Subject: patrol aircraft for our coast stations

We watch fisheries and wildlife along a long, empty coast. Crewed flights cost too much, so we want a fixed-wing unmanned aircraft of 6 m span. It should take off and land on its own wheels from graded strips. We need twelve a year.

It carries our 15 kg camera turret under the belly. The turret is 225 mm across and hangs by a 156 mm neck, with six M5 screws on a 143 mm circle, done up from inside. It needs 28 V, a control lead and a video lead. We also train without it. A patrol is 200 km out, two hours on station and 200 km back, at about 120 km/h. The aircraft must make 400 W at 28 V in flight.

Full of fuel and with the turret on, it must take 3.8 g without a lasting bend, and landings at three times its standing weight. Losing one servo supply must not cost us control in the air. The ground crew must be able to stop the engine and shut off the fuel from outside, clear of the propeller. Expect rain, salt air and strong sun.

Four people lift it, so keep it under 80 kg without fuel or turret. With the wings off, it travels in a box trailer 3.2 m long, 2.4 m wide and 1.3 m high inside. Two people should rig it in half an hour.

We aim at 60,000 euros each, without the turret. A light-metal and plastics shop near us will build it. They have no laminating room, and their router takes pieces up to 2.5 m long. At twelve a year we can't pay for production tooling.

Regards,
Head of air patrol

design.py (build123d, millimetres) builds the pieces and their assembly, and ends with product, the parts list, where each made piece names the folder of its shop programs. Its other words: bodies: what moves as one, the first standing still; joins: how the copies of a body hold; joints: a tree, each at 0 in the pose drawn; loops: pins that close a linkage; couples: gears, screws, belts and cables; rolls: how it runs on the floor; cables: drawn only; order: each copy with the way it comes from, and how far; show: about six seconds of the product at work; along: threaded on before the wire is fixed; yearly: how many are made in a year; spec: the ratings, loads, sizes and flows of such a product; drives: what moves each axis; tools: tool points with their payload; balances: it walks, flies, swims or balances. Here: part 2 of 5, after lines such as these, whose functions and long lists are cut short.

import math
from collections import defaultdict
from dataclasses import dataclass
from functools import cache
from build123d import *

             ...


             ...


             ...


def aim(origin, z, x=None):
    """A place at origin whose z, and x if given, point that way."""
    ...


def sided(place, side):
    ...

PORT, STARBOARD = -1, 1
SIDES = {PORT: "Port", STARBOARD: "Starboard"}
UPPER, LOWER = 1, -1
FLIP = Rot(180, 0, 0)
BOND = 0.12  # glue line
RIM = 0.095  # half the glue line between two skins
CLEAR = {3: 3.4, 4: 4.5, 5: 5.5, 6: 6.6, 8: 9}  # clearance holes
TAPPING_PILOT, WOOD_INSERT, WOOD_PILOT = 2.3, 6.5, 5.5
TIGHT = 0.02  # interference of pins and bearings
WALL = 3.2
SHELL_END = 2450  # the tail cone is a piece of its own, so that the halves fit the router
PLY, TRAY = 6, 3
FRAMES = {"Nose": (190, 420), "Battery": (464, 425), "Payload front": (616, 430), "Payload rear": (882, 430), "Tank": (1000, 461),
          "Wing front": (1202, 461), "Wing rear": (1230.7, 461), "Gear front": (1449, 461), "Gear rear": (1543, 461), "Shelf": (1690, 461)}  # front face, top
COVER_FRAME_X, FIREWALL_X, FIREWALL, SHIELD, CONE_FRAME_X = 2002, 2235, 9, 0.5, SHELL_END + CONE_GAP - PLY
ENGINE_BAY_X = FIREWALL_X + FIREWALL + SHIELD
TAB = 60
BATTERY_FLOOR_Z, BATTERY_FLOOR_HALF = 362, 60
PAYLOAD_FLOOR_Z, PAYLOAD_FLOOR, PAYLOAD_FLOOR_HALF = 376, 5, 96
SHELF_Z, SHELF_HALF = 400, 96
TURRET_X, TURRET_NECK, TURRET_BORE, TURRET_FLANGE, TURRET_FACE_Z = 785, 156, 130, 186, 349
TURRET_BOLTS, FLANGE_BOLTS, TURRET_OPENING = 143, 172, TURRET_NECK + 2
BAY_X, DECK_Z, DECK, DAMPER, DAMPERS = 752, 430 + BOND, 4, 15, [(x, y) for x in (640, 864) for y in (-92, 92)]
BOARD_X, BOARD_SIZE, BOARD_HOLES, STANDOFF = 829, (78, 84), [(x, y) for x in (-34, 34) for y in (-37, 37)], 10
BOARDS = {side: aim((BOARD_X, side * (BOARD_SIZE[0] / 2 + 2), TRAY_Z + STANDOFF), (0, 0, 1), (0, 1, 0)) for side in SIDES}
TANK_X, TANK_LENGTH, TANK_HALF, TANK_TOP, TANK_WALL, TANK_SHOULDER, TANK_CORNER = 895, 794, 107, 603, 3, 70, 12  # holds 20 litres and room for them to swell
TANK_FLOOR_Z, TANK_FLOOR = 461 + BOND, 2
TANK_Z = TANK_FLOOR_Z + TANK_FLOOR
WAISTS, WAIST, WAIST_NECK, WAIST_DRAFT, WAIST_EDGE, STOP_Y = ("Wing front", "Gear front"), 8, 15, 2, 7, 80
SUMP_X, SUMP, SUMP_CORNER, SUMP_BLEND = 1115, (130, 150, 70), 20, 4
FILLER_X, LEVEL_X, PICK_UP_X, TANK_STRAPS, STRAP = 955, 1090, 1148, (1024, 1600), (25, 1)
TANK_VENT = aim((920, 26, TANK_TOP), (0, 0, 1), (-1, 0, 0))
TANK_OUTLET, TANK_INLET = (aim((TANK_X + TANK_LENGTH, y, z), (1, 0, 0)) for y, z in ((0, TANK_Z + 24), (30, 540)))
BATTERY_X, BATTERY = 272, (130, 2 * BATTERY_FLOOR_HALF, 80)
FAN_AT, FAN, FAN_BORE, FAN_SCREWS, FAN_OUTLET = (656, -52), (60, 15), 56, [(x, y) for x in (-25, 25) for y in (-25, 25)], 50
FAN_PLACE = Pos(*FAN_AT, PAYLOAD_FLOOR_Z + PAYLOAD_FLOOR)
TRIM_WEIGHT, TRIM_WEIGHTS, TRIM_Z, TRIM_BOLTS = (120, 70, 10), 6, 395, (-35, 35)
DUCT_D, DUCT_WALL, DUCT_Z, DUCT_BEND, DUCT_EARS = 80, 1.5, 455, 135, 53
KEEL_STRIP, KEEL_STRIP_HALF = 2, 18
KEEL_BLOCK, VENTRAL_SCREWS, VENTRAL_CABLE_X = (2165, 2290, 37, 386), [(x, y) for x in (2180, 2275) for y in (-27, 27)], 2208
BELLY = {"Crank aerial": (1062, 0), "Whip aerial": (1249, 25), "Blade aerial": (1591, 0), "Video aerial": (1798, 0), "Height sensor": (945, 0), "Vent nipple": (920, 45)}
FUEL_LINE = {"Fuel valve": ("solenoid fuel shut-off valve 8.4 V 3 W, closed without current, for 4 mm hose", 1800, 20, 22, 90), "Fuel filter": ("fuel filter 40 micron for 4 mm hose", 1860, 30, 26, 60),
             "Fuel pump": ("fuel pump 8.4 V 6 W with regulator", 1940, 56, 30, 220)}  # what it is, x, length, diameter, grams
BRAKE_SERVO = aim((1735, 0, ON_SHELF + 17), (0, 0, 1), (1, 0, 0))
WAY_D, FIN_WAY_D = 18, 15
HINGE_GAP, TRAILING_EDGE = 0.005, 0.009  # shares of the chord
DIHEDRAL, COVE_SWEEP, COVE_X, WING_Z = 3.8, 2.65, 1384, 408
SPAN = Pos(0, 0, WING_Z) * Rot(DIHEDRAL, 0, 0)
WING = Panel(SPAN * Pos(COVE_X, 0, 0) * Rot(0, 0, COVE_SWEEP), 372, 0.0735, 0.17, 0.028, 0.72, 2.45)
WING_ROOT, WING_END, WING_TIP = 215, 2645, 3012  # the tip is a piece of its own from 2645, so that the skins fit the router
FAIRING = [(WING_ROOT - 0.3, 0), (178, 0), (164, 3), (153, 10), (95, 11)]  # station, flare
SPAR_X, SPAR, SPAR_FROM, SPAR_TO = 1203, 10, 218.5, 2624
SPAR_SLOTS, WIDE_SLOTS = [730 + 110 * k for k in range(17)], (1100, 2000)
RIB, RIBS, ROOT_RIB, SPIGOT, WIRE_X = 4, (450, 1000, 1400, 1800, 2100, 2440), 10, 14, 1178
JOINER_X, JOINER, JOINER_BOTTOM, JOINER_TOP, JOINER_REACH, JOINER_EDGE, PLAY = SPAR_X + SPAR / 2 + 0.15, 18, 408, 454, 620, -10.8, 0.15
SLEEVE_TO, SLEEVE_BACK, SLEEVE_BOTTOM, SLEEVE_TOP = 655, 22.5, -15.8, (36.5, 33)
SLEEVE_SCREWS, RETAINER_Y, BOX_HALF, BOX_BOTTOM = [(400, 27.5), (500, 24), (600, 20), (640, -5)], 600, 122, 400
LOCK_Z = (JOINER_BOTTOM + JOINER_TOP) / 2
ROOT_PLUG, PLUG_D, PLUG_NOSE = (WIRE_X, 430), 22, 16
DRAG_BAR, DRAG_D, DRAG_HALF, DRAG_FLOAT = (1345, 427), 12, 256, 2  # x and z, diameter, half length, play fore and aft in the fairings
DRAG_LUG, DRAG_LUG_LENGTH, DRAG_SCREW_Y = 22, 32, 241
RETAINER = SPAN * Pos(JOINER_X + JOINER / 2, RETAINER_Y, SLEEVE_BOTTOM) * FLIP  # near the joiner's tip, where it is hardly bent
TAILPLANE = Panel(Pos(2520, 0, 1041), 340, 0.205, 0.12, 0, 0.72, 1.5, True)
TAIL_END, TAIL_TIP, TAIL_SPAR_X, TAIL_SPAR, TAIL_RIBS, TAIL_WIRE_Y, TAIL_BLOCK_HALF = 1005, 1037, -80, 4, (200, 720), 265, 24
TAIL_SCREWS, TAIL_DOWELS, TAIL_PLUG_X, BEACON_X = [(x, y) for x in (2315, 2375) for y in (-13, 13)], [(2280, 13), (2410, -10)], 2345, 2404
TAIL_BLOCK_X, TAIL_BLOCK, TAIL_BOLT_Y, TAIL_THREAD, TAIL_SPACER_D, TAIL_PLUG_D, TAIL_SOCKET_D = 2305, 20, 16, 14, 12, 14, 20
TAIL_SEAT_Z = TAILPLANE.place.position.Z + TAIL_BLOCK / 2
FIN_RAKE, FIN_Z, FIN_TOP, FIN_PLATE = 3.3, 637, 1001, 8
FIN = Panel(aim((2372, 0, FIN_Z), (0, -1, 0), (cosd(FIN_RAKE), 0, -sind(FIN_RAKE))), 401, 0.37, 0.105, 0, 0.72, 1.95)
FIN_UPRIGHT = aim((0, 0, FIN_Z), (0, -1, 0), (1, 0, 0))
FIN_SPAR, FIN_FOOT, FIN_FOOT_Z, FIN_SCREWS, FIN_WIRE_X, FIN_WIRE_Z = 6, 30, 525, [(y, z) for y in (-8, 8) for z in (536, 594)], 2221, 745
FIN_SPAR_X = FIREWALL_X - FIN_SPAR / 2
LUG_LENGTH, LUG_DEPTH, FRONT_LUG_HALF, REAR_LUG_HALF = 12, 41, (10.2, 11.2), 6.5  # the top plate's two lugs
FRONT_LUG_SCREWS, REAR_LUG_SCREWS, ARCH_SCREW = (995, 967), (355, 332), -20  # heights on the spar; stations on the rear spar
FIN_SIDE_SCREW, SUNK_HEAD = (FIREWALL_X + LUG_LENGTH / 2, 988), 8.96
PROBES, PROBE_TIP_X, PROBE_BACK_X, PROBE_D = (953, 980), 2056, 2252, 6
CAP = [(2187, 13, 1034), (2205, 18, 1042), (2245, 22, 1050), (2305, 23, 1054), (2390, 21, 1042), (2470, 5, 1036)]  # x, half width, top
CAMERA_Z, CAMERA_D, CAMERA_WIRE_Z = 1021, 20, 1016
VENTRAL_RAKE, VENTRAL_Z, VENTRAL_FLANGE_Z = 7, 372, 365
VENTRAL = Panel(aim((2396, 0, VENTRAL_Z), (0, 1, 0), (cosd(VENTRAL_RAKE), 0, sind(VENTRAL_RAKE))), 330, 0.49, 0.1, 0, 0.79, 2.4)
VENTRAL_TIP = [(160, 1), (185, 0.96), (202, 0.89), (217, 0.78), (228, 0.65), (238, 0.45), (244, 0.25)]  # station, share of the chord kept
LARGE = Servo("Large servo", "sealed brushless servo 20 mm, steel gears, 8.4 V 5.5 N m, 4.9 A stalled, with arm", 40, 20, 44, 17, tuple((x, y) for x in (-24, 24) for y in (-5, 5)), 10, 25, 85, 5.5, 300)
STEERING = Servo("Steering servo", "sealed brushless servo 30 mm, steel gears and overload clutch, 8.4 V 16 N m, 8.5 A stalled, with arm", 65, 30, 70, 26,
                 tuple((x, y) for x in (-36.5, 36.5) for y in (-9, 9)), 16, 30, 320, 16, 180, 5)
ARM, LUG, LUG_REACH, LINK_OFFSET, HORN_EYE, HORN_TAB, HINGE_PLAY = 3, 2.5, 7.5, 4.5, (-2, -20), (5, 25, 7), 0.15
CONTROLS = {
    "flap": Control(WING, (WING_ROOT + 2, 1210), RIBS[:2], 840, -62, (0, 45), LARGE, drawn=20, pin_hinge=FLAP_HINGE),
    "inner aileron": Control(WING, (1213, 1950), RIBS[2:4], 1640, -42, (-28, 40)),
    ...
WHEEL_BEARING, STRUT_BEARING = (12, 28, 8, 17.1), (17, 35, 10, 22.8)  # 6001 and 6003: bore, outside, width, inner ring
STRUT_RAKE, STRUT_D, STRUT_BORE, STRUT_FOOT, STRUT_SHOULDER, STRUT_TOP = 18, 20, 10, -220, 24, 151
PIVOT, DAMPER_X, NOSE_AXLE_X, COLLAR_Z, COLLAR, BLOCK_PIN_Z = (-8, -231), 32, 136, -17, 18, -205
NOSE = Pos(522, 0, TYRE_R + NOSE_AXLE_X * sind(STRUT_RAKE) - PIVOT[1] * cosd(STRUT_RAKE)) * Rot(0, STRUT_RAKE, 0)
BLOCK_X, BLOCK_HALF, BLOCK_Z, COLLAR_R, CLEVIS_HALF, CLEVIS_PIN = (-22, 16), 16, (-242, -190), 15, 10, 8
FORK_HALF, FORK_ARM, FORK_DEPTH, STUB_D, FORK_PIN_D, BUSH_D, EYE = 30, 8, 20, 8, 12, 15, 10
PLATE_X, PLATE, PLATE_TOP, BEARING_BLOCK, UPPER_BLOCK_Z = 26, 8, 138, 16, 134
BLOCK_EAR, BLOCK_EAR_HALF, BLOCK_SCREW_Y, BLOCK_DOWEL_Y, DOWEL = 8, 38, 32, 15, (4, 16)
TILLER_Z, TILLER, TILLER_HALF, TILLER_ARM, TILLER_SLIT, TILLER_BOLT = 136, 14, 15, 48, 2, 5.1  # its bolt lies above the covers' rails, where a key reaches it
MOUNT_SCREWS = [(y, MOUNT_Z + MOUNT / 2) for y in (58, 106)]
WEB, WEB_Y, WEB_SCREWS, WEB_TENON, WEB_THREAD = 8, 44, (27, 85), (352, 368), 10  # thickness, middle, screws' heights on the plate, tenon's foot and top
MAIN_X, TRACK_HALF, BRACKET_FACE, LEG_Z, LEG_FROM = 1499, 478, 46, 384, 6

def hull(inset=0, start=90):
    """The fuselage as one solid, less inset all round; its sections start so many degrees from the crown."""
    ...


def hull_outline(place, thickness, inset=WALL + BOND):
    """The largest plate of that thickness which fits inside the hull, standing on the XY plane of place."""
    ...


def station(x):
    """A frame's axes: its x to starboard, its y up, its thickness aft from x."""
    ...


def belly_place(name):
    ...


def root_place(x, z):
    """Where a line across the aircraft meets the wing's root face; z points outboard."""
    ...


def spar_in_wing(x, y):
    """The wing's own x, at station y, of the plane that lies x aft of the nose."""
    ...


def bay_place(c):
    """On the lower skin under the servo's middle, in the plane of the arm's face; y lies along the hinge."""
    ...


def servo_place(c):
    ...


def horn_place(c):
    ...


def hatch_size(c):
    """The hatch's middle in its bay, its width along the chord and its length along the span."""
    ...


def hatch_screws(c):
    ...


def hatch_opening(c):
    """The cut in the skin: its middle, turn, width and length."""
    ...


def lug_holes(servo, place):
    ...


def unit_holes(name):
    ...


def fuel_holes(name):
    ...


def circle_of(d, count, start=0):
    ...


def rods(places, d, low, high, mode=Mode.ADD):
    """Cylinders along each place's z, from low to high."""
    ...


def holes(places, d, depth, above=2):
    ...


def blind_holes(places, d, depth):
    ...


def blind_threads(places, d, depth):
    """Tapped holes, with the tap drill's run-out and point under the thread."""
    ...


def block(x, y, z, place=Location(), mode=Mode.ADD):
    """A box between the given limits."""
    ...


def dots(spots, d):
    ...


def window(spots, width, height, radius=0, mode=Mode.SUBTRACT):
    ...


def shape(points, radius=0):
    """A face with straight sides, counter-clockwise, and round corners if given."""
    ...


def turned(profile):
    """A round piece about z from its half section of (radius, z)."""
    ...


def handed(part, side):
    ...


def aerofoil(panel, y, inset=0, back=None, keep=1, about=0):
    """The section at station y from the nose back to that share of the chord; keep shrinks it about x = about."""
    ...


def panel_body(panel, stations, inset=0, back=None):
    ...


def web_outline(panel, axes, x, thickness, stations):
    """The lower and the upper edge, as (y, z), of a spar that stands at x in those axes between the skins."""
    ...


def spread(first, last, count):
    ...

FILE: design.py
def make_keel_block():
    """Bonded in the belly; the ventral fin is screwed to its inserts."""
    x0, x1, half, top = KEEL_BLOCK
    with BuildPart() as part:
        block((x0, x1), (-half, half), (360, top))
        add(hull(WALL + BOND), mode=Mode.INTERSECT)
        holes([Pos(x, y, top) for x, y in VENTRAL_SCREWS], 6, 20)  # M5 inserts
        holes([Pos(VENTRAL_CABLE_X, 0, top)], 10, 20)
    return part.part


KEEL_BAYS = [(FRAMES[first][0] + PLY, FRAMES[last][0]) for first, last in (("Nose", "Battery"), ("Payload rear", "Tank"), ("Tank", "Wing front"), ("Wing rear", "Gear front"), ("Gear rear", "Shelf"))]
KEEL_BAYS += [(FRAMES["Shelf"][0] + PLY, COVER_FRAME_X), (COVER_FRAME_X + PLY, KEEL_BLOCK[0])]


def keel_holes(k):
    return [belly_place(name) for name, (x, y) in BELLY.items() if y == 0 and KEEL_BAYS[k][0] < x < KEEL_BAYS[k][1]]


def make_keel_strip(k):
    """Laps the seam between the fuselage's halves, sets the distance between two frames, and backs the belly's fittings."""
    x0, x1 = KEEL_BAYS[k]
    with BuildPart() as part:
        add(hull(WALL + BOND))
        block((x0 + BOND, x1 - BOND), (-KEEL_STRIP_HALF, KEEL_STRIP_HALF), (300, 400), mode=Mode.INTERSECT)
        add(hull(WALL + BOND + KEEL_STRIP), mode=Mode.SUBTRACT)
        for place in keel_holes(k):
            holes([place], CLEAR[6], 10)
    return part.part


def floor_outline(x0, x1, half):
    """A floor between two frames, with a tab through each."""
    window([((x0 + PLY + x1) / 2, 0)], x1 - x0 - PLY - 2 * BOND, 2 * half, 4, Mode.ADD)
    window([((x0 + PLY + x1) / 2, 0)], x1 + PLY - x0, TAB, mode=Mode.ADD)


def plan(places):
    return [(p.position.X, p.position.Y) for p in places]


def make_battery_floor():
    with BuildPart() as part:
        with BuildSketch():
            floor_outline(FRAMES["Nose"][0], FRAMES["Battery"][0], BATTERY_FLOOR_HALF)
            window([(BATTERY_X - 36, 0), (BATTERY_X + 36, 0), (402, 0)], 40, 64, 10)
            dots(plan(unit_holes("Power unit")), 3)
        extrude(amount=TRAY)
    return part.part


def make_trim_weight():
    width, height, thickness = TRIM_WEIGHT
    with BuildPart() as part:
        with BuildSketch():
            RectangleRounded(width, height, 10)
            dots([(y, 0) for y in TRIM_BOLTS], 7)
        extrude(amount=thickness)
    return part.part


def make_payload_floor():
    with BuildPart() as part:
        with BuildSketch():
            floor_outline(FRAMES["Payload front"][0], FRAMES["Payload rear"][0], PAYLOAD_FLOOR_HALF)
            dots([(TURRET_X, 0)], TURRET_NECK + 0.4)
            dots([(TURRET_X + x, y) for x, y in circle_of(FLANGE_BOLTS, 6)], 5)
            dots(plan(unit_holes("Payload socket")), 3)
            dots([FAN_AT], FAN_BORE)
            dots(plan(FAN_PLACE * Pos(x, y) for x, y in FAN_SCREWS), 4)
        extrude(amount=PAYLOAD_FLOOR)
    return part.part


def make_fan_duct():
    """Bonded between the payload floor and the belly."""
    with BuildPart() as part:
        with BuildSketch(Plane.XY.offset(PAYLOAD_FLOOR_Z - BOND)):
            with Locations(FAN_AT):
                Circle(FAN_BORE / 2 + 2.5)
            dots([FAN_AT], FAN_BORE)
        extrude(amount=-40)
        add(hull(WALL + BOND), mode=Mode.INTERSECT)
    return part.part


TURRET_DROP = PAYLOAD_FLOOR_Z + PAYLOAD_FLOOR - TURRET_FACE_Z
TURRET_RING = [(TURRET_BORE / 2, -TURRET_DROP), (TURRET_NECK / 2 - 0.5, -TURRET_DROP), (TURRET_NECK / 2, 0.5 - TURRET_DROP), (TURRET_NECK / 2, 0),
               (TURRET_FLANGE / 2, 0), (TURRET_FLANGE / 2, 4.5), (TURRET_FLANGE / 2 - 0.5, 5), (TURRET_BORE / 2, 5)]
BLANK_SCREWS = [Pos(x, y, -TURRET_DROP) * FLIP for x, y in circle_of(TURRET_BOLTS, 6)]
TURRET_SCREWS = [Pos(x, y, 5) for x, y in circle_of(TURRET_BOLTS, 6, 30)]


def make_turret_ring():
    """The turret's neck, as wide as the ring's, reaches through the skin to its face and is drawn up by six M5 screws from inside.."""
    with BuildPart() as part:
        add(turned(TURRET_RING))
        holes([Pos(x, y, 5) for x, y in circle_of(FLANGE_BOLTS, 6)], CLEAR[5], 5)
        holes(TURRET_SCREWS, CLEAR[5], TURRET_DROP + 5)
        blind_threads(BLANK_SCREWS, 4, 10)
    return part.part


def make_blanking_plate():
    with BuildPart() as part:
        with BuildSketch():
            Circle(TURRET_NECK / 2)
            dots(circle_of(TURRET_BOLTS, 6), CLEAR[4])
        extrude(amount=2)
    return part.part


def make_deck():
    x0, x1 = FRAMES["Payload front"][0], FRAMES["Payload rear"][0] + PLY
    with BuildPart() as part:
        with BuildSketch():
            window([((x0 + x1) / 2, 0)], x1 - x0, 212, 6, Mode.ADD)
            window([(BAY_X, 0)], 196, 172, 20)
            dots(DAMPERS, 4)
        extrude(amount=DECK)
    return part.part


TRAY_UNITS, SHELF_UNITS = ("Autopilot", "GNSS receiver", "Command radio", "Video radio"), ("Ignition unit", "Engine controller", "Tail junction")


def make_avionics_tray():
    with BuildPart() as part:
        with BuildSketch():
            window([(BAY_X, 0)], 250, 206, 8, Mode.ADD)
            window([(BOARD_X, 0)], 50, 100, 10)
            dots(DAMPERS, CLEAR[4])
            dots([spot for name in TRAY_UNITS for spot in plan(unit_holes(name))], 3)
            dots(plan(board * Pos(x, y) for board in BOARDS.values() for x, y in BOARD_HOLES), 4.2)  # clinch standoffs
        extrude(amount=TRAY)
    return part.part


def make_distribution_board():
    with BuildPart() as part:
        with BuildSketch():
            Rectangle(*BOARD_SIZE)
            dots(BOARD_HOLES, 3.2)
        extrude(amount=1.6)
    return part.part


def make_shelf():
    """Carries the brake servo, the fuel line and the engine's and the tail's electrics."""
    screws = [*(p for name in SHELF_UNITS for p in unit_holes(name)), *(p for name in FUEL_LINE for p in fuel_holes(name)), *lug_holes(LARGE, BRAKE_SERVO)]
    with BuildPart() as part:
        with BuildSketch():
            floor_outline(FRAMES["Shelf"][0], COVER_FRAME_X, SHELF_HALF)
            window([(BRAKE_SERVO.position.X + LARGE.offset, 0)], LARGE.length + 0.5, LARGE.width + 0.6)
            window([(1800, 0)], 38, 60, 12)
            window([(1935, 0)], 84, 60, 12)
            dots(plan(screws), 3)
        extrude(amount=TRAY)
    return part.part


GEAR_BAY = FRAMES["Gear rear"][0] - FRAMES["Gear front"][0] - PLY


def make_tank_floor():
    x0, x1 = TANK_X, FRAMES["Shelf"][0] + PLY
    with BuildPart() as part:
        with BuildSketch():
            window([((x0 + x1) / 2, 0)], x1 - x0, 2 * TANK_HALF, 6, Mode.ADD)
            window([(x, 0) for x in (945, 1280, 1380, 1600)], 56, 150, 20)
            window([(SUMP_X, 0)], *(size + 2 * SUMP_BLEND + 2 for size in SUMP[:2]), SUMP_CORNER + SUMP_BLEND + 1)
            window([(MAIN_X, 0)], GEAR_BAY, 130, 8)  # the way to the legs' screws
            window([(FRAMES[name][0] + PLY / 2, side * (STOP_Y + 20)) for name in WAISTS for side in SIDES], PLY + 0.4, 40.4)
        extrude(amount=TANK_FLOOR)
    return part.part


def tank_section(inset, bottom=TANK_Z, corner=TANK_CORNER):
    half, top = TANK_HALF - inset, TANK_TOP - inset
    with BuildSketch() as sketch:
        window([(0, (top + bottom + inset) / 2)], 2 * half, top - bottom - inset, mode=Mode.ADD)
        fillet(sketch.vertices().group_by(Axis.Y)[-1], TANK_SHOULDER - inset)
        if corner > inset:
            fillet(sketch.vertices().group_by(Axis.Y)[0], corner - inset)
    return sketch.sketch


def tank_waist(inset):
    """The slot that the mould presses in from one side, seen from above."""
    r, reach = WAIST / 2 + inset, TANK_HALF + 10
    near, far = (r * cosd(WAIST_DRAFT), -r * sind(WAIST_DRAFT)), (r / cosd(WAIST_DRAFT) + reach * tand(WAIST_DRAFT), reach)
    with BuildSketch() as slot:
        with BuildLine():
            Polyline(near, far, (-far[0], far[1]), (-near[0], near[1]))
            ThreePointArc((-near[0], near[1]), (0, -r), near)
        make_face()
    return slot.face().moved(Pos(0, WAIST_NECK + WAIST / 2))


def tank_body(inset):
    length, width, depth = SUMP
    with BuildPart() as sump:
        with BuildSketch(Plane.XY.offset(TANK_Z - depth + inset)):
            window([(SUMP_X, 0)], length - 2 * inset, width - 2 * inset, SUMP_CORNER - inset, Mode.ADD)
        extrude(amount=depth + 10)
        fillet(sump.edges().group_by(Axis.Z)[0], TANK_CORNER - inset)
    with BuildPart() as part:
        extrude(station(TANK_X + inset) * tank_section(inset), amount=TANK_LENGTH - 2 * inset, dir=(1, 0, 0))
        fillet([edge for k in (0, -1) for edge in part.faces().sort_by(Axis.X)[k].edges()], TANK_CORNER - 2 - inset)
        for name in WAISTS:
            x = FRAMES[name][0] + PLY / 2
            for turn in (0, 180):
                extrude(Pos(x, 0, TANK_Z - 1) * Rot(0, 0, turn) * tank_waist(inset), amount=TANK_TOP - TANK_Z + 2, dir=(0, 0, 1), mode=Mode.SUBTRACT)
            rim = part.edges().filter_by(lambda edge: abs(edge.center().X - x) < 15 and not (edge.length > 100 and abs(edge.center().Y) < 2 * WAIST_NECK))
            fillet(rim, WAIST_EDGE - inset)
        add(sump.part)
        fillet(part.faces().filter_by(Plane.XY).sort_by(Axis.Z)[1].inner_wires()[0].edges(), SUMP_BLEND + inset)
    return part.part


TANK_PORTS = [(Pos(FILLER_X, 0, TANK_TOP), 40), (TANK_VENT, 12), (TANK_OUTLET, 12), (TANK_INLET, 12), (Pos(LEVEL_X, 0, TANK_TOP), 12)]


def make_tank():
    with BuildPart() as part:
        add(tank_body(0))
        add(tank_body(TANK_WALL), mode=Mode.SUBTRACT)
        for place, d in TANK_PORTS:
            holes([place], d, TANK_WALL + 1)
    return part.part


def make_tank_strap():
    """Goes round the tank and its floor."""
    with BuildPart() as part:
        with BuildSketch():
            add(tank_section(-STRAP[1], TANK_FLOOR_Z, 0))
            add(tank_section(0, TANK_FLOOR_Z, 0), mode=Mode.SUBTRACT)
        extrude(amount=STRAP[0] / 2, both=True)
    return part.part


def make_battery_strap():
    _, width, height = BATTERY
    with BuildPart() as part:
        with BuildSketch():
            RectangleRounded(width + 2 * STRAP[1], height + TRAY + 2 * STRAP[1], STRAP[1])
            Rectangle(width, height + TRAY, mode=Mode.SUBTRACT)
        extrude(amount=STRAP[0] / 2, both=True)
    return part.part


def make_air_tube():
    with BuildPart() as part:
        with BuildSketch():
            Circle(DUCT_D / 2)
            Circle(DUCT_D / 2 - DUCT_WALL, mode=Mode.SUBTRACT)
        extrude(amount=ENGINE_BAY_X - COVER_FRAME_X)
    return part.part


def make_air_elbow():
    """Leads the scoop's air from the cover's opening down into the tube."""
    mouth = aim((COVER_FRAME_X, 0, DUCT_Z), (-1, 0, 0), (0, 1, 0))
    knee = Pos(COVER_FRAME_X, 0, DUCT_Z + DUCT_BEND) * Rot(0, 48, 0) * Pos(-COVER_FRAME_X, 0, -DUCT_Z - DUCT_BEND) * mouth
    with BuildPart() as part:
        with BuildSketch(Plane(mouth)):
            Circle(DUCT_D / 2 + 1)
            Circle(DUCT_D / 2 - DUCT_WALL, mode=Mode.SUBTRACT)
        revolve(axis=Axis((COVER_FRAME_X, 0, DUCT_Z + DUCT_BEND), (0, 1, 0)), revolution_arc=48)
        with BuildSketch(Plane(knee)):
            Circle(DUCT_D / 2 + 1)
            Circle(DUCT_D / 2 - DUCT_WALL, mode=Mode.SUBTRACT)
        extrude(amount=220)
        with BuildSketch(Plane(mouth)):
            SlotCenterToCenter(2 * DUCT_EARS, 18)
            Circle(DUCT_D / 2, mode=Mode.SUBTRACT)
            dots([(-DUCT_EARS, 0), (DUCT_EARS, 0)], CLEAR[4])
        extrude(amount=4)
        add(hull(WALL + 1), mode=Mode.INTERSECT)
    return part.part


# ---- Wings
def make_carry_through_box():
    """A channel between the two wing frames, which close it."""
    top = FRAMES["Wing front"][1]
    with BuildPart() as part:
        block((-BOX_HALF, BOX_HALF), (BOX_BOTTOM, top), (0, SLEEVE_BACK))
        block((-200, 200), (JOINER_BOTTOM - PLAY, JOINER_TOP + PLAY), (0, JOINER + 2 * PLAY), mode=Mode.SUBTRACT)
        holes([Pos(0, LOCK_Z, SLEEVE_BACK)], CLEAR[6], SLEEVE_BACK)
    return part.part


def joiner_edge(y):
    """The height of the joiner's lower edge, which rises with the dihedral."""
    return WING_Z + JOINER_EDGE / cosd(DIHEDRAL) + y * tand(DIHEDRAL)


def joiner_retainers():
    return [station(JOINER_X).inverse() * sided(RETAINER, side) * Pos(0, 0, SLEEVE_BOTTOM - JOINER_EDGE) for side in SIDES]


def make_wing_joiner():
    """Straight on top and tapered below, so that it slides through the box and into both wings.."""
    knee = (JOINER_BOTTOM - joiner_edge(0)) / tand(DIHEDRAL)
    half = [(knee, JOINER_BOTTOM), (JOINER_REACH - 6, joiner_edge(JOINER_REACH - 6)), (JOINER_REACH, joiner_edge(JOINER_REACH) + 4), (JOINER_REACH, JOINER_TOP - 4), (JOINER_REACH - 6, JOINER_TOP)]
    with BuildPart() as part:
        extrude(shape(half + [(-y, z) for y, z in reversed(half)]), amount=JOINER)
        holes(joiner_retainers(), 6, 30)
        holes([Pos(0, LOCK_Z, JOINER)], 6, JOINER)
    return part.part


SLEEVE, SLEEVE_CORNER = SPAN * station(SPAR_X + SPAR / 2), 5.5
SLEEVE_ROOF = [(y, (JOINER_TOP + PLAY - WING_Z - y * sind(DIHEDRAL)) / cosd(DIHEDRAL)) for y in (SPAR_FROM - 20, JOINER_REACH + 8)]
SLEEVE_POCKET = [*SLEEVE_ROOF, *((y, JOINER_EDGE - 0.05) for y, _ in reversed(SLEEVE_ROOF))]


def make_joiner_sleeve(side):
    """Screwed and bonded behind the main spar, which closes its pocket.."""
    with BuildPart() as part:
        extrude(shape([(SPAR_FROM, SLEEVE_BOTTOM), (SLEEVE_TO, SLEEVE_BOTTOM), (SLEEVE_TO, SLEEVE_TOP[1]), (SPAR_FROM, SLEEVE_TOP[0])]), amount=SLEEVE_BACK)
        extrude(shape(SLEEVE_POCKET, SLEEVE_CORNER), amount=JOINER + 2 * PLAY, mode=Mode.SUBTRACT)
        holes([Pos(y, z, SLEEVE_BACK) for y, z in SLEEVE_SCREWS], 4, SLEEVE_BACK)
        holes([SLEEVE.inverse() * RETAINER], CLEAR[6], 6)
    return handed(part.part, side)


def hatch_outline(c, side=1):
    x, y, turn, width, length = hatch_opening(c)
    with BuildSketch() as opening:
        window([Pos(x, side * y) * Rot(0, 0, side * turn)], width, length, 5.3, Mode.ADD)
    return opening.face()


def cut_hatch(c, side=1):
    extrude(hatch_outline(c, side), amount=-60, mode=Mode.SUBTRACT)


def skin(panel, stations, face):
    """A skin from the leading edge to the rear spar's back, above or below the chord plane."""
    first, *middle, last = stations
    add(panel_body(panel, (first - 4, *middle, last + 4)))
    block((-400, 0), (first, last), sorted((face * RIM, face * 80)), mode=Mode.INTERSECT)
    add(panel_body(panel, (first - 8, *middle, last + 8), panel.wall), mode=Mode.SUBTRACT)


WING_CONTROLS = [name for name, c in CONTROLS.items() if c.panel is WING]
RETAINER_ACCESS, ACCESS_D = WING.place.inverse() * RETAINER * Pos(0, 0, 8), 13


def make_wing_skin(face, side):
    with BuildPart() as part:
        skin(WING, (WING_ROOT, WING_END), face)
        if face == LOWER:
            for name in WING_CONTROLS:
                cut_hatch(CONTROLS[name])
            holes([RETAINER_ACCESS, DRAG_ACCESS], ACCESS_D, 12)
    return handed(part.part, side)


def make_main_spar():
    lower, upper = web_outline(WING, SPAN, SPAR_X, SPAR, spread(SPAR_FROM, SPAR_TO, 17))
    low, high = web_outline(WING, SPAN, SPAR_X, SPAR, SPAR_SLOTS)
    with BuildPart() as part:
        with BuildSketch(Plane.XZ):
            add(shape(lower + upper[::-1]))
            for (y, z0), (_, z1) in zip(low, high):
                length, share = (80, 0.5) if WIDE_SLOTS[0] < y < WIDE_SLOTS[1] else (60, 0.36)
                with Locations((y, (z0 + z1) / 2)):
                    SlotOverall(length, round(share * (z1 - z0) + 2), mode=Mode.SUBTRACT)
            dots(SLEEVE_SCREWS, CLEAR[4])
        extrude(amount=SPAR / 2, both=True)
    return part.part


def hinge_spots(panel):
    """Where the hinges' shanks pass a panel's rear spar: station, height and the hole's diameter."""
    spots = [((panel.hinge() * Pos(-panel.wedge()[0] * panel.chord(y) - PLY / 2, y, 0)).position, c.pin_hinge.d) for c in CONTROLS.values() if c.panel is panel for y in c.hinges]
    return [(p.Y, p.Z, d + HINGE_PLAY) for p, d in spots]


def rear_spar(panel, stations, spots, foot=()):
    lower, upper = web_outline(panel, panel.place, -PLY / 2, PLY, stations)
    with BuildPart() as part:
        with BuildSketch(Plane.XZ):
            add(shape([*lower, *upper[::-1], *foot]))
            for y, z, d in spots:
                dots([(y, z)], d)
        extrude(amount=PLY / 2, both=True)
    return part.part


def make_rear_spar():
    return rear_spar(WING, spread(WING_ROOT, WING_END - SPIGOT - 1, 4), hinge_spots(WING))


def rib(panel, y, x0, x1, holes_at, slot=None):
    end = math.sqrt(panel.cove + 0.02)
    points = [panel.point(end * k / 20, y + RIB / 2, panel.wall + RIM)[::2] for k in range(-20, 21)]
    with BuildPart() as part:
        with BuildSketch(Plane.XZ):
            with BuildLine():
                Spline(points)
                Line(points[-1], points[0])
            make_face()
            window([((x0 + x1) / 2, 0)], x1 - x0, 200, mode=Mode.INTERSECT)
            for x, z, d in holes_at:
                dots([(x, z)], d)
            if slot:
                x, z, d = slot
                window([(x / 2, z)], -x, d)
        extrude(amount=RIB / 2, both=True)
    return part.part


def lightening(panel, y, x):
    low, high = (panel.height(x, y, face, panel.wall) for face in (LOWER, UPPER))
    return x, (low + high) / 2, round(0.55 * (high - low))


def wire_way(y):
    """The wing's wires run ahead of the spar, on the camber line."""
    return lightening(WING, y, spar_in_wing(WIRE_X, y))


def make_nose_rib(k):
    y = RIBS[k]
    return rib(WING, y, -400, spar_in_wing(SPAR_X - SPAR / 2, y - RIB / 2) - BOND, [wire_way(y)])


def hinge_rib(panel, y, front):
    """A rib between the spars, slotted for a hinge's shank."""
    hinge = next(c.pin_hinge for c in CONTROLS.values() if c.panel is panel and y in c.hinges)
    end = (panel.hinge() * Pos(-hinge.fixed - 0.5, y, 0)).position
    ways = spread(front, end.X, 4 if end.X - front > 70 else 3)[1:-1]
    return rib(panel, y, front, -PLY - BOND, [lightening(panel, y, x) for x in ways], (end.X, end.Z, hinge.d + HINGE_PLAY))


def make_rear_rib(k):
    y = RIBS[k]
    return hinge_rib(WING, y, spar_in_wing(SPAR_X + SPAR / 2 + SLEEVE_BACK * (y < SLEEVE_TO), y + RIB / 2) + BOND)


def in_wing(spot):
    """Where a line across the aircraft meets the root face, in the wing's axes."""
    return [WING.place.inverse() * root_place(*spot)]


DRAG_PLACE = Pos(DRAG_BAR[0], DRAG_SCREW_Y, DRAG_BAR[1])
DRAG_SCREW = DRAG_PLACE * Pos(0, 0, -DRAG_LUG / 2) * FLIP
DRAG_ACCESS = WING.place.inverse() * DRAG_SCREW * Pos(0, 0, 12)
DRAG_SECTION = [(0, -DRAG_HALF), (DRAG_D / 2 - 1.5, -DRAG_HALF), (DRAG_D / 2, 4 - DRAG_HALF), (DRAG_D / 2, DRAG_HALF - 4), (DRAG_D / 2 - 1.5, DRAG_HALF), (0, DRAG_HALF)]
DRAG_THREADS = [aim((DRAG_D / 2, 0, side * DRAG_SCREW_Y), (1, 0, 0)) for side in SIDES]


def make_drag_bar():
    """Lies across the fuselage, with a lead-in and a tapped cross hole at each end.."""
    with BuildPart() as part:
        add(turned(DRAG_SECTION))
        holes(DRAG_THREADS, 5, DRAG_D + 1)
    return part.part


def make_drag_lug():
    """It is bonded into the root rib with the bar in it and the wing on its joiner, and so lines up with both.."""
    with BuildPart() as part:
        Box(DRAG_LUG, DRAG_LUG_LENGTH, DRAG_LUG)
        holes([aim((0, DRAG_LUG_LENGTH / 2, 0), (0, 1, 0))], DRAG_D + 0.1, DRAG_LUG_LENGTH)
        holes([Pos(0, 0, -DRAG_LUG / 2) * FLIP], CLEAR[5], DRAG_LUG / 2)
    return part.part


def joiner_way():
    block((JOINER_X - 0.6, JOINER_X + JOINER + 0.6), (50, 300), (JOINER_BOTTOM - 0.6, JOINER_TOP + 0.6), WING.place.inverse(), Mode.SUBTRACT)


def make_root_rib(side):
    lug, wall, reach = WING.place.inverse() * DRAG_PLACE, DRAG_LUG / 2 + BOND, DRAG_LUG_LENGTH / 2
    with BuildPart() as housing:  # holds the drag lug, and is bonded to both skins
        add(panel_body(WING, (WING_ROOT, WING_ROOT + 60), WING.wall + BOND))
        block((-wall - 5, wall + 5), (-60, reach), (-40, 40), lug, Mode.INTERSECT)
    with BuildPart() as part:
        add(panel_body(WING, (WING_ROOT, WING_ROOT + ROOT_RIB), WING.wall + BOND))
        add(housing.part)
        block((-PLY - BOND, 100), (0, 400), (-80, 80), mode=Mode.SUBTRACT)
        block((-wall, wall), (-reach - BOND, 30), (-wall, wall), lug, Mode.SUBTRACT)
        rods(in_wing(DRAG_BAR), DRAG_D + 1, -4, 30, Mode.SUBTRACT)
        holes([DRAG_ACCESS], ACCESS_D, 12.5)
        rods(in_wing(ROOT_PLUG), PLUG_D + 8, 4, 24)
        rods(in_wing(ROOT_PLUG), PLUG_D + 0.1, -4, 30, Mode.SUBTRACT)
        joiner_way()
    return handed(part.part, side)


@cache
def root_fairing():
    with BuildPart() as part:
        add(Solid.make_loft([aerofoil(WING, y, -flare, 1) for y, flare in FAIRING], ruled=True))
        add(panel_body(WING, (80, WING_ROOT - 8), 2.5, 0.85), mode=Mode.SUBTRACT)
        for spot, d in ((ROOT_PLUG, PLUG_D), (DRAG_BAR, DRAG_D + DRAG_FLOAT)):
            rods(in_wing(spot), d + 8, -26, -4)
        rods(in_wing(ROOT_PLUG), PLUG_D + 0.1, -30, 4, Mode.SUBTRACT)
        with BuildSketch(Plane(in_wing(DRAG_BAR)[0])):
            SlotCenterToCenter(DRAG_FLOAT, DRAG_D + 0.3)
        extrude(amount=30, both=True, mode=Mode.SUBTRACT)
        joiner_way()
        add(WING.place.inverse() * hull(-BOND), mode=Mode.SUBTRACT)
    return part.part


def make_root_fairing(side):
    return handed(root_fairing(), side)


def tip(panel, start, end, rounding):
    """A tip of full chord, with a spigot that is bonded between the skins."""
    middle = (0.55 - panel.cove) * panel.chord(end)
    rings = [aerofoil(panel, start + 0.3, 0, 1), *(aerofoil(panel, end - rounding * a, 0, 1, keep, middle) for a, keep in ((1, 1), (0.5, 0.97), (0.15, 0.89), (0, 0.76)))]
    add(panel_body(panel, (start - SPIGOT, start + 2), panel.wall + BOND))
    block((4 - panel.cove * panel.chord(start), -0.5), (0, 4000), (-80, 80), mode=Mode.INTERSECT)
    add(Solid.make_loft(rings, ruled=True))


TIP_LIGHT = aim((-45, WING_TIP - 8, 3), (0, 1, 0), (1, 0, 0))


def make_wing_tip(side):
    with BuildPart() as part:
        tip(WING, WING_END, WING_TIP - 8, 22)
        add(Solid.make_loft([aerofoil(WING, y, WING.wall, WING.cove, 0.78, -60) for y in (WING_END - 30, WING_TIP - 36)], ruled=True), mode=Mode.SUBTRACT)
        holes([TIP_LIGHT], 8.1, 34)
    return handed(part.part, side)


# ---- Control surfaces and servo bays
def wedge_section(panel, y):
    r, length, half, _, _ = panel.wedge()
    c, up = panel.chord(y), Vector(sind(2 * half), 0, cosd(2 * half))
    heel, tail, centre = Vector(0, y, 0), Vector(length * c, y, 0), Vector(0, y, r * c)
    top, shoulder = tail + Vector(0, 0, 1 + 1 / up.Z) * TRAILING_EDGE * c / 2, centre + up * r * c
    return Wire([Edge.make_line(heel, tail), Edge.make_line(tail, top), Edge.make_line(top, shoulder), Edge.make_three_point_arc(shoulder, centre - Vector(r * c, 0, 0), heel)])


def hinge_seats(c):
    """On the hinge line in the surface's own axes; z points forward, out of the hole."""
    r, _, half, slope, _ = c.panel.wedge()
    return [c.panel.flank().inverse() * c.panel.hinge() * Pos(0, y, 0) * Rot(0, half - slope - 90, 0) for y in c.hinges]


def hinge_notch(c, y):
    with BuildSketch() as notch:
        with Locations((c.pin_hinge.d + 0.5 - 25, y)):
            SlotOverall(50, 2 * c.pin_hinge.d)
    return notch.face()


def end_line(c, k, x):
    return c.ends[k] + x * tand(c.skew[k])


def make_control_surface(name, side):
    c = CONTROLS[name]
    with BuildPart() as part:
        add(Solid.make_loft([wedge_section(c.panel, y) for y in (c.ends[0] - 3, c.ends[1] + 10)], ruled=True))
        with BuildSketch(Plane.XY.offset(-1)):
            add(shape([(x, end_line(c, k, x)) for k, x in ((0, -30), (0, 110), (1, 110), (1, -30))]))
            add([hinge_notch(c, y) for y in c.hinges], mode=Mode.SUBTRACT)
        extrude(amount=50, mode=Mode.INTERSECT)
        blind_holes(hinge_seats(c), c.pin_hinge.d + 0.1, c.pin_hinge.moving + 1.5)
        with BuildSketch(Plane(c.panel.flank().inverse() * horn_place(c))):
            with Locations((sum(HORN_TAB[:2]) / 2, 0)):
                SlotCenterToCenter(HORN_TAB[1] - HORN_TAB[0], ARM + 0.2)
        extrude(amount=HORN_TAB[2] + 0.3, both=True, mode=Mode.SUBTRACT)
    return handed(part.part, side)


def make_horn():
    """Its tab is bonded into the surface; the ball stud screws into its eye."""
    x0, x1, depth = HORN_TAB
    x, z = HORN_EYE
    with BuildPart() as part:
        with BuildSketch(Plane.XZ):
            add(shape([(x0, -BOND), (x0, depth), (x1, depth), (x1, -BOND), (x1 + 4, -BOND), (x1 + 4, -2), (x + 2.5, z - 3.5), (x - 4, z + 1.5), (x0 - 3, -BOND)]))
            with Locations(HORN_EYE):
                Circle(4.5)
            dots([HORN_EYE], 3)
        extrude(amount=ARM / 2, both=True)
    return part.part


def skin_layer(c, outer, inner):
    """The lower skin round a servo bay, between two depths under its outside."""
    middle, width, length = hatch_size(c)
    rings = []
    for y in (c.link + middle - length / 2 - 16, c.link + middle + length / 2 + 16):
        steps = spread(*(c.panel.find(c.servo_x + k * (width / 2 + 10), y, LOWER) for k in (-1, 1)), 9)
        a, b = ([c.panel.point(t, y, depth) for t in steps] for depth in (outer, inner))
        rings.append(Wire([Edge.make_spline(a), Edge.make_line(a[-1], b[-1]), Edge.make_spline(b[::-1]), Edge.make_line(b[0], a[0])]))
    return Solid.make_loft(rings, ruled=True)

def make_servo_hatch(name, side):
    """A flush cover that carries its servo on two posts."""
    c = CONTROLS[name]
    (middle, width, length), s = hatch_size(c), c.servo
    with BuildPart() as part:
        add(skin_layer(c, 0, c.panel.wall + BOND))
        with BuildSketch(Plane(bay_place(c))):
            window([(0, middle)], width, length, 5, Mode.ADD)
            window([(1.5 - s.offset, -c.way * ARM / 2)], 33, ARM + 1.6, 1)  # the arm's slot, longer aft for the surface's way up
        extrude(amount=10, both=True, mode=Mode.INTERSECT)
        for k in (-1, 1):
            x = sorted(k * (s.length / 2 + reach) for reach in (0.3, LUG_REACH))
            block(x, sorted((-c.way * s.lugs, -c.way * (s.lugs + 10))), (c.panel.wall, c.panel.wall + 0.5 + s.width), bay_place(c))
        holes(lug_holes(s, servo_place(c)), TAPPING_PILOT, 11)
        holes(hatch_screws(c), CLEAR[3], 4)
    return handed(part.part, side)


@cache
def hatch_frame(c, gap):
    middle, width, length = hatch_size(c)
    with BuildPart() as part:
        add(skin_layer(c, c.panel.wall + gap, c.panel.wall + BOND + c.ledge))
        with BuildSketch(Plane(bay_place(c))):
            window([(0, middle)], width + 5, length + 8, 3, Mode.ADD)
            window([(0, middle - c.way)], width - 0.6, length - 22, 1)
        extrude(amount=22, both=True, mode=Mode.INTERSECT)
        holes(hatch_screws(c), TAPPING_PILOT, 20)
    return part.part


def make_hatch_frame(name, side):
    """Bonded inside the skin."""
    return handed(hatch_frame(CONTROLS[name], BOND + 0.02), side)


# ---- Tailplane
def tailplane_holes(face):
    """The drilled holes of a tailplane skin: place and diameter."""
    back = TAILPLANE.place.position.X
    spots = [(x, y, 11 if face == UPPER else TAIL_SPACER_D + 0.5) for x, y in TAIL_SCREWS] + [(BEACON_X, 0, 8.2) if face == UPPER else (TAIL_PLUG_X, 0, TAIL_PLUG_D)]
    return [(aim((x - back, y, face * 24), (0, 0, face)), d) for x, y, d in spots]


def make_tailplane_skin(face):
    with BuildPart() as part:
        skin(TAILPLANE, (-TAIL_END, 0, TAIL_END), face)
        if face == LOWER:
            for side in SIDES:
                cut_hatch(CONTROLS["elevator"], side)
        for place, d in tailplane_holes(face):
            holes([place], d, 18)
    return part.part


def make_tailplane_spar():
    reach = TAIL_END - SPIGOT - 1
    lower, upper = web_outline(TAILPLANE, TAILPLANE.place, TAIL_SPAR_X, TAIL_SPAR, spread(-reach, reach, 25))
    with BuildPart() as part:
        with BuildSketch(Plane.XZ):
            add(shape(lower + upper[::-1]))
            window([(side * y, 0) for side in SIDES for y in (130, TAIL_WIRE_Y, 400, 535)], 60, 10, 4.5)
            dots([(side * TAIL_BOLT_Y, 0) for side in SIDES], CLEAR[6])
        extrude(amount=TAIL_SPAR / 2, both=True)
    return part.part


def make_tailplane_rear_spar():
    reach = TAIL_END - SPIGOT - 1
    return rear_spar(TAILPLANE, (-reach, 0, reach), [(side * y, z, d) for side in SIDES for y, z, d in hinge_spots(TAILPLANE)])


def make_tailplane_nose_rib(k):
    return rib(TAILPLANE, TAIL_RIBS[k], -400, TAIL_SPAR_X - TAIL_SPAR / 2 - BOND, [lightening(TAILPLANE, TAIL_RIBS[k], TAIL_SPAR_X - 24)])


def make_tailplane_rear_rib(k):
    return hinge_rib(TAILPLANE, TAIL_RIBS[k], TAIL_SPAR_X + TAIL_SPAR / 2 + BOND)


TAIL_BLOCK_BACK = TAILPLANE.place.position.X + TAIL_SPAR_X - TAIL_SPAR / 2
TAIL_BOLTS = [aim((TAIL_BLOCK_BACK, side * TAIL_BOLT_Y, 0), (1, 0, 0)) for side in SIDES]
TAIL_WIRE_WAY, TAIL_WIRE_D = aim((TAIL_PLUG_X, TAIL_BLOCK_HALF, 0), (0, 1, 0)), 10
TAIL_ROOT_RIB_Y = TAIL_BLOCK_HALF + BOND + RIB / 2
TAIL_SPACER = TAIL_SEAT_Z - TAIL_BLOCK - FIN_TOP - FIN_PLATE


def make_tailplane_block():
    """Bolted to the spar."""
    with BuildPart() as part:
        with BuildSketch():
            window([((TAIL_BLOCK_X + TAIL_BLOCK_BACK) / 2, 0)], TAIL_BLOCK_BACK - TAIL_BLOCK_X, 2 * TAIL_BLOCK_HALF, 2, Mode.ADD)
            window([(TAIL_PLUG_X, 0)], 40, 24, 7)
            window([(BEACON_X, 0)], 34, 18, 7)
            dots(TAIL_SCREWS, CLEAR[5])
        extrude(amount=TAIL_BLOCK / 2, both=True)
        holes([TAIL_WIRE_WAY], TAIL_WIRE_D, 2 * TAIL_BLOCK_HALF)
        blind_threads(TAIL_BOLTS, 6, TAIL_THREAD)
    return part.part


def make_tailplane_root_rib():
    """Bonded to the block's side and to both skins.."""
    return rib(TAILPLANE, TAIL_ROOT_RIB_Y, -400, TAIL_SPAR_X - TAIL_SPAR / 2 - BOND, [(TAIL_PLUG_X - TAILPLANE.place.position.X, 0, TAIL_WIRE_D)])


def make_tailplane_tip(side):
    with BuildPart() as part:
        tip(TAILPLANE, TAIL_END, TAIL_TIP, 16)
    return handed(part.part, side)


# ---- Fin and ventral fin
def level(panel, z0, z1, mode=Mode.INTERSECT):
    block((1900, 2700), (-100, 100), (z0, z1), panel.place.inverse(), mode)


def probe_holes():
    return [FIN.place.inverse() * aim((2160, 0, z), (-1, 0, 0)) for z in PROBES]


def fin_side_screw(side):
    """In the fin's axes."""
    x, z = FIN_SIDE_SCREW
    p = (FIN.place.inverse() * Pos(x, 0, z)).position
    return FIN.on_skin(p.X, p.Y, side)


def make_fin_skin(side):
    """In the fin's axes the port skin is the lower one."""
    with BuildPart() as part:
        skin(FIN, (-25, 375), side)
        level(FIN, FIN_Z + BOND, FIN_TOP - BOND)
        if side == PORT:
            cut_hatch(CONTROLS["rudder"])
        holes(probe_holes(), PROBE_D + 0.2, 50)
        holes([fin_side_screw(side)], CLEAR[3], FIN.wall + 1)
    return handed(part.part, PORT)


def make_fin_spar():
    """Its foot is screwed to the firewall, its head to the top plate's front lug.."""
    height = FIN_TOP - FIN_Z - BOND
    lower, upper = web_outline(FIN, FIN_UPRIGHT, FIN_SPAR_X, FIN_SPAR, spread(1, height, 9))
    foot = [(1, FIN_FOOT / 2), (FIN_FOOT_Z - FIN_Z, FIN_FOOT / 2), (FIN_FOOT_Z - FIN_Z, -FIN_FOOT / 2), (1, -FIN_FOOT / 2)]
    with BuildPart() as part:
        with BuildSketch(Plane.XZ):
            add(shape([*lower, *upper[::-1], *foot]))
            dots([(z - FIN_Z, y) for y, z in FIN_SCREWS], 5)
            dots([(z - FIN_Z, 0) for z in PROBES], PROBE_D + 0.2)
            dots([(z - FIN_Z, 0) for z in FRONT_LUG_SCREWS], CLEAR[5])
            dots([(z - FIN_Z, 0) for z in (FIN_WIRE_Z, 810, 875)], FIN_WAY_D)
        extrude(amount=FIN_SPAR / 2, both=True)
    return part.part


def countersinks(places):
    add([place * turned([(0, 0), (SUNK_HEAD / 2, 0), (0, -SUNK_HEAD / 2)]) for place in places], mode=Mode.SUBTRACT)


def make_fin_rear_spar():
    """Its foot is screwed to the arch, its head to the top plate's rear lug, by screws that lie flush under the rudder's nose.."""
    spots = [*hinge_spots(FIN), (ARCH_SCREW, 0, 5), *((y, 0, CLEAR[4]) for y in REAR_LUG_SCREWS)]
    plain = rear_spar(FIN, (1, 363.5), spots, [(-30, 10), (-30, -10)])
    with BuildPart() as part:
        add(plain)
        countersinks([aim((y, -PLY / 2, 0), (0, -1, 0)) for y in REAR_LUG_SCREWS])
    return part.part


def make_fin_root():
    """A full-chord rib that seats the fin on the fuselage's back."""
    section = FIN.place * panel_body(FIN, (-40, 15), 0, 1) & Face.make_rect(6000, 200, Plane.XY.offset(FIN_Z))
    with BuildPart() as part:
        with BuildSketch(Plane.XY.offset(FIN_Z)):
            add(section.faces()[0])
            window([(SHELL_END + 100, 0)], 200, 100)
            window([(FIN_SPAR_X - 6, 0)], 23, FIN_FOOT + 2 * BOND, 2)
            window([(FIN.place.position.X - PLY / 2, 0)], 12, 20.4, 2)
        extrude(amount=16, dir=(0, 0, -1))
        add(hull(-BOND), mode=Mode.SUBTRACT)
    return part.part


TOP_PLATE = Pos(0, 0, FIN_TOP)
FRONT_LUG = [(FIREWALL_X + x, side * half) for side, x, half in ((-1, 0, FRONT_LUG_HALF[0]), (-1, LUG_LENGTH, FRONT_LUG_HALF[1]), (1, LUG_LENGTH, FRONT_LUG_HALF[1]), (1, 0, FRONT_LUG_HALF[0]))]
REAR_LUG_X = FIN.place.position.X + (FIN_TOP - FIN_Z) * tand(FIN_RAKE) - PLY / cosd(FIN_RAKE)  # where the rear spar's front meets the plate
FRONT_LUG_MOUTHS = [aim((FIREWALL_X, 0, z - FIN_TOP), (-1, 0, 0)) for z in FRONT_LUG_SCREWS]
REAR_LUG_MOUTHS = [TOP_PLATE.inverse() * FIN.place * aim((-PLY, y, 0), (1, 0, 0)) for y in REAR_LUG_SCREWS]
LUG_SIDE_MOUTHS = [TOP_PLATE.inverse() * FIN.place * fin_side_screw(side) * Pos(0, 0, -FIN.wall) for side in SIDES]
PROBE_WAY = aim((FIREWALL_X, 0, PROBES[1] - FIN_TOP), (-1, 0, 0))


def make_fin_top_plate():
    """One piece with a lug for each of the fin's spars, so that screws carry the tailplane's lift and roll into both."""
    edge = [(x, half) for x, half, _ in CAP]
    with BuildPart() as part:
        with BuildSketch():
            add(shape(edge + [(x, -half) for x, half in reversed(edge)]))
            dots(TAIL_SCREWS, 5)
            dots(TAIL_DOWELS, DOWEL[0] - TIGHT)
            dots([(TAIL_PLUG_X, 0)], TAIL_PLUG_D + 0.1)
        extrude(amount=FIN_PLATE)
        extrude(shape(FRONT_LUG), amount=-LUG_DEPTH)
        with BuildSketch(Plane.XZ):
            add(shape([(REAR_LUG_X - LUG_LENGTH, 0), (REAR_LUG_X, 0), (REAR_LUG_X - LUG_DEPTH * tand(FIN_RAKE), -LUG_DEPTH), (REAR_LUG_X - LUG_LENGTH, -LUG_DEPTH)]))
        extrude(amount=REAR_LUG_HALF, both=True)
        holes(FRONT_LUG_MOUTHS, 5, LUG_LENGTH + 1)
        holes(REAR_LUG_MOUTHS, 4, LUG_LENGTH + 1)
        holes([PROBE_WAY], PROBE_D + 0.2, LUG_LENGTH + 1)
        blind_threads(LUG_SIDE_MOUTHS, 3, 7)
    return part.part


def make_fin_cap():
    """The saddle under the tailplane, with the forward camera in its nose."""
    floor, rings = FIN_TOP + FIN_PLATE, []
    for x, half, top in CAP:
        a, b, c, d = (x, -half, floor), (x, half, floor), (x, half, top - half), (x, -half, top - half)
        rings.append(Wire([Edge.make_line(a, b), Edge.make_line(b, c), Edge.make_three_point_arc(c, (x, 0, top), d), Edge.make_line(d, a)]))
    with BuildPart() as part:
        add(Solid.make_loft(rings, ruled=True))
        add(TAILPLANE.place * panel_body(TAILPLANE, (-40, 0, 40), -BOND), mode=Mode.SUBTRACT)
        holes([aim((CAP[0][0], 0, CAMERA_Z), (-1, 0, 0))], CAMERA_D + 0.1, 44)
        holes([aim((CAP[0][0], 0, CAMERA_WIRE_Z), (-1, 0, 0))], 6, TAIL_PLUG_X - CAP[0][0], 0)
        holes([Pos(x, y, floor + 30) for x, y in TAIL_SCREWS], TAIL_SPACER_D + 0.2, 31)
        holes([Pos(x, y, floor) * FLIP for x, y in TAIL_DOWELS], DOWEL[0] + 0.3, 10)
        holes([Pos(TAIL_PLUG_X, 0, floor + 30)], TAIL_SOCKET_D + 0.2, 31)
    return part.part


def make_ventral_fin():
    """One hollow piece with its flange and its hatch frame, in the ventral panel's axes."""
    c, back = CONTROLS["ventral rudder"], VENTRAL.place.inverse()
    x0, x1, half, _ = KEEL_BLOCK
    rings = [aerofoil(VENTRAL, -45, 0, VENTRAL.cove), *(aerofoil(VENTRAL, y, 0, VENTRAL.cove, keep) for y, keep in VENTRAL_TIP)]
    with BuildPart() as room:
        add(panel_body(VENTRAL, (-50, 155), VENTRAL.wall))
        block((-PLY, 100), (-100, 300), (-40, 40), mode=Mode.SUBTRACT)
        level(VENTRAL, 0, VENTRAL_FLANGE_Z)
    with BuildPart() as part:
        add(Solid.make_loft(rings, ruled=True))
        level(VENTRAL, 0, 380)
        with BuildSketch(Plane(back * Pos(0, 0, VENTRAL_FLANGE_Z))):
            window([((x0 + x1) / 2, 0)], x1 - x0, 2 * half, 14, Mode.ADD)
        extrude(amount=12)
        add(room.part, mode=Mode.SUBTRACT)
        add(back * hull(-0.02), mode=Mode.SUBTRACT)
        cut_hatch(c)
        add(hatch_frame(c, -0.5) - make_hatch_seat(c))
        holes([back * Pos(x, y, VENTRAL_FLANGE_Z) * FLIP for x, y in VENTRAL_SCREWS], CLEAR[5], 14, 0)
        holes([back * Pos(VENTRAL_CABLE_X, 0, VENTRAL_FLANGE_Z) * FLIP], 10, 14, 0.5)
        holes([VENTRAL.hinge() * aim((0, y, 0), (1, 0, 0)) for y in c.hinges], c.pin_hinge.d + HINGE_PLAY, c.pin_hinge.fixed + 1)
    return part.part


def make_hatch_seat(c):
    """The room that a hatch takes in a frame that is one piece with its skin."""
    x, y, turn, width, length = hatch_opening(c)
    with BuildPart() as part:
        add(skin_layer(c, -1, c.panel.wall + BOND + 0.02))
        with BuildSketch():
            window([Pos(x, y) * Rot(0, 0, turn)], width + 0.2, length + 0.2, 5.3, Mode.ADD)
        extrude(amount=-60, mode=Mode.INTERSECT)
    return part.part


# ---- Nose gear, in the strut's axes. Strut, pins and axles are cut from bar and tube that are sold quenched and tempered, about 30 HRC
def ring(bore, outside, length):
    return [(bore / 2, 0), (outside / 2, 0), (outside / 2, length), (bore / 2, length)]


def crosswise(x, z, half):
    """The mouth, on the starboard side, of a hole across the strut's plane."""
    return aim((x, half, z), (0, 1, 0), (1, 0, 0))


JOURNAL = STRUT_BEARING[0] - 0.01
STRUT = [(STRUT_BORE / 2, STRUT_FOOT), (STRUT_D / 2, STRUT_FOOT), (STRUT_D / 2, STRUT_SHOULDER), (JOURNAL / 2, STRUT_SHOULDER),
         (JOURNAL / 2, STRUT_TOP - 0.5), (JOURNAL / 2 - 0.5, STRUT_TOP), (STRUT_BORE / 2, STRUT_TOP)]
STRUT_PINS, TILLER_BOLT_Z = (BLOCK_PIN_Z, COLLAR_Z), TILLER_Z + TILLER / 2


def make_nose_strut():
    with BuildPart() as part:
        add(turned(STRUT))
        holes([crosswise(0, z, STRUT_D / 2) for z in STRUT_PINS], 5 - TIGHT, STRUT_D + 1)
        holes([crosswise(0, TILLER_BOLT_Z, STRUT_D / 2)], TILLER_BOLT, STRUT_D + 1)
    return part.part


def make_nose_block():
    with BuildPart() as part:
        with BuildSketch(Plane.XY.offset(BLOCK_Z[0])):
            window([(sum(BLOCK_X) / 2, 0)], BLOCK_X[1] - BLOCK_X[0], 2 * BLOCK_HALF, 4, Mode.ADD)
        extrude(amount=BLOCK_Z[1] - BLOCK_Z[0])
        rods([Location()], STRUT_D + 0.05, STRUT_FOOT, BLOCK_Z[1], Mode.SUBTRACT)
        holes([crosswise(0, BLOCK_PIN_Z, BLOCK_HALF)], 5 - TIGHT, 2 * BLOCK_HALF)
        holes([crosswise(*PIVOT, BLOCK_HALF)], BUSH_D, 2 * BLOCK_HALF)
    return part.part


def make_damper_collar():
    with BuildPart() as part:
        with BuildSketch(Plane.XY.offset(COLLAR_Z)) as sketch:
            Circle(COLLAR_R)
            window([((DAMPER_X + 9) / 2, 0)], DAMPER_X + 9, 2 * CLEVIS_HALF, mode=Mode.ADD)
            fillet(sketch.vertices().filter_by_position(Axis.X, 5, 15), 5)
            with Locations((DAMPER_X + 8, 0)):
                SlotOverall(40, 8.4, mode=Mode.SUBTRACT)
            dots([(0, 0)], STRUT_D + 0.05)
        extrude(amount=COLLAR / 2, both=True)
        holes([crosswise(0, COLLAR_Z, COLLAR_R)], 5 - TIGHT, 2 * COLLAR_R + 1)
        holes([crosswise(DAMPER_X, COLLAR_Z, CLEVIS_HALF)], CLEVIS_PIN - TIGHT, 2 * CLEVIS_HALF)
    return part.part


def tiller_outline():
    with BuildSketch() as sketch:
        RectangleRounded(2 * TILLER_HALF, 2 * TILLER_HALF, 4)
        with Locations((-TILLER_ARM / 2, 0)):
            SlotCenterToCenter(TILLER_ARM, 12)
        fillet(sketch.vertices().filter_by(lambda v: abs(v.X + TILLER_HALF) < 0.01 and abs(v.Y) < 7), 4.5)
    return sketch.face()


def make_tiller():
    """The steering arm on top of the strut."""
    outline = tiller_outline()
    with BuildPart() as part:
        with BuildSketch(Plane.XY.offset(TILLER_Z)):
            add(outline)
            dots([(0, 0)], STRUT_BEARING[0] + 0.04)
            window([(TILLER_HALF, 0)], 2 * TILLER_HALF, TILLER_SLIT)
            dots([(-TILLER_ARM, 0)], STEERING.thread)
        extrude(amount=TILLER)
        holes([crosswise(0, TILLER_BOLT_Z, TILLER_HALF)], TILLER_BOLT, 2 * TILLER_HALF + 1)
    return part.part


BLOCK_SCREWS = [aim((PLATE_X - BLOCK_EAR, side * BLOCK_SCREW_Y, BEARING_BLOCK / 2), (-1, 0, 0)) for side in SIDES]
BLOCK_DOWELS = [aim((PLATE_X, side * BLOCK_DOWEL_Y, BEARING_BLOCK / 2), (1, 0, 0)) for side in SIDES]
BEARING_BLOCKS = (Pos(0, 0, STRUT_SHOULDER), Pos(0, 0, UPPER_BLOCK_Z) * FLIP)


def make_bearing_block():
    """Dowelled to the plate and screwed from the front, so that it can be taken off in the closed fuselage. Its seat opens at z = 0.."""
    _, outside, width, _ = STRUT_BEARING
    with BuildPart() as part:
        with BuildSketch() as sketch:
            window([((PLATE_X - 23) / 2, 0)], PLATE_X + 23, 46, mode=Mode.ADD)
            window([(PLATE_X - BLOCK_EAR / 2, 0)], BLOCK_EAR, 2 * BLOCK_EAR_HALF, mode=Mode.ADD)
            fillet(sketch.vertices().group_by(Axis.X)[0], 20)
            fillet(sketch.vertices().filter_by(lambda v: abs(v.X - PLATE_X + BLOCK_EAR) < 0.01 and abs(v.Y) < BLOCK_SCREW_Y), 4.5)
            dots([(0, 0)], outside - 5)
        extrude(amount=BEARING_BLOCK)
        rods([Location()], outside - TIGHT, 0, width, Mode.SUBTRACT)
        holes(BLOCK_SCREWS, CLEAR[5], BLOCK_EAR + 1, 0)
        blind_holes(BLOCK_DOWELS, DOWEL[0] + 0.05, DOWEL[1] - PLATE + 1)
    return part.part


def on_plate(features):
    """Where those of both bearing blocks meet the steering plate: y and z."""
    return [((block * place).position.Y, (block * place).position.Z) for block in BEARING_BLOCKS for place in features]


WEB_SPOTS = [(side * WEB_Y, z) for side in SIDES for z in WEB_SCREWS]


def make_steering_plate():
    """The raked frame that carries the strut.."""
    with BuildPart() as part:
        with BuildSketch():
            add(hull_outline(NOSE * station(PLATE_X), PLATE))
            window([(0, PLATE_TOP + 200)], 400, 400)
            window([(-145, 130), (145, 130)], 60, 68)  # clears the rails
            window([(-82, 64), (82, 64)], 54, 50, 16)
            window([(0, 79)], 60, 62, 16)
            window([(-95, PLATE_TOP)], 90, 70, 10)
            dots(on_plate(BLOCK_SCREWS), 5)
            dots(on_plate(BLOCK_DOWELS), DOWEL[0] - TIGHT)
            dots(MOUNT_SCREWS, CLEAR[5])
            dots(WEB_SPOTS, CLEAR[4])
        extrude(amount=PLATE)
    return part.part


WEB_MOUTHS = [NOSE * aim((PLATE_X, 0, z), (1, 0, 0)) for z in WEB_SCREWS]


def make_nose_web():
    """One on each side of the strut: screwed to the steering plate and tenoned into the battery frame, it takes the wheel's drag.."""
    x = FRAMES["Battery"][0]
    foot, head = ((NOSE * Pos(PLATE_X, 0, z)).position for z in (WEB_SCREWS[0] - 7, WEB_SCREWS[1] + 7))
    face, (low, high) = x + PLY + BOND, WEB_TENON
    with BuildPart() as part:
        with BuildSketch(Plane.XZ):
            add(shape([(x, low), (face, low), (face, low - 4), (foot.X, foot.Z), (head.X, head.Z), (head.X - 24, head.Z), (face, high + 12), (face, high), (x, high)]))
            add(shape([(face + 14, low + 6), (foot.X - 14, low + 6), (head.X - 22, head.Z - 12), (face + 14, high + 8)], 5), mode=Mode.SUBTRACT)
        extrude(amount=WEB / 2, both=True)
        blind_threads(WEB_MOUTHS, 4, WEB_THREAD)
    return part.part


MOUNT_MOUTHS = [aim((PLATE_X, y, z), (1, 0, 0)) for y, z in MOUNT_SCREWS]
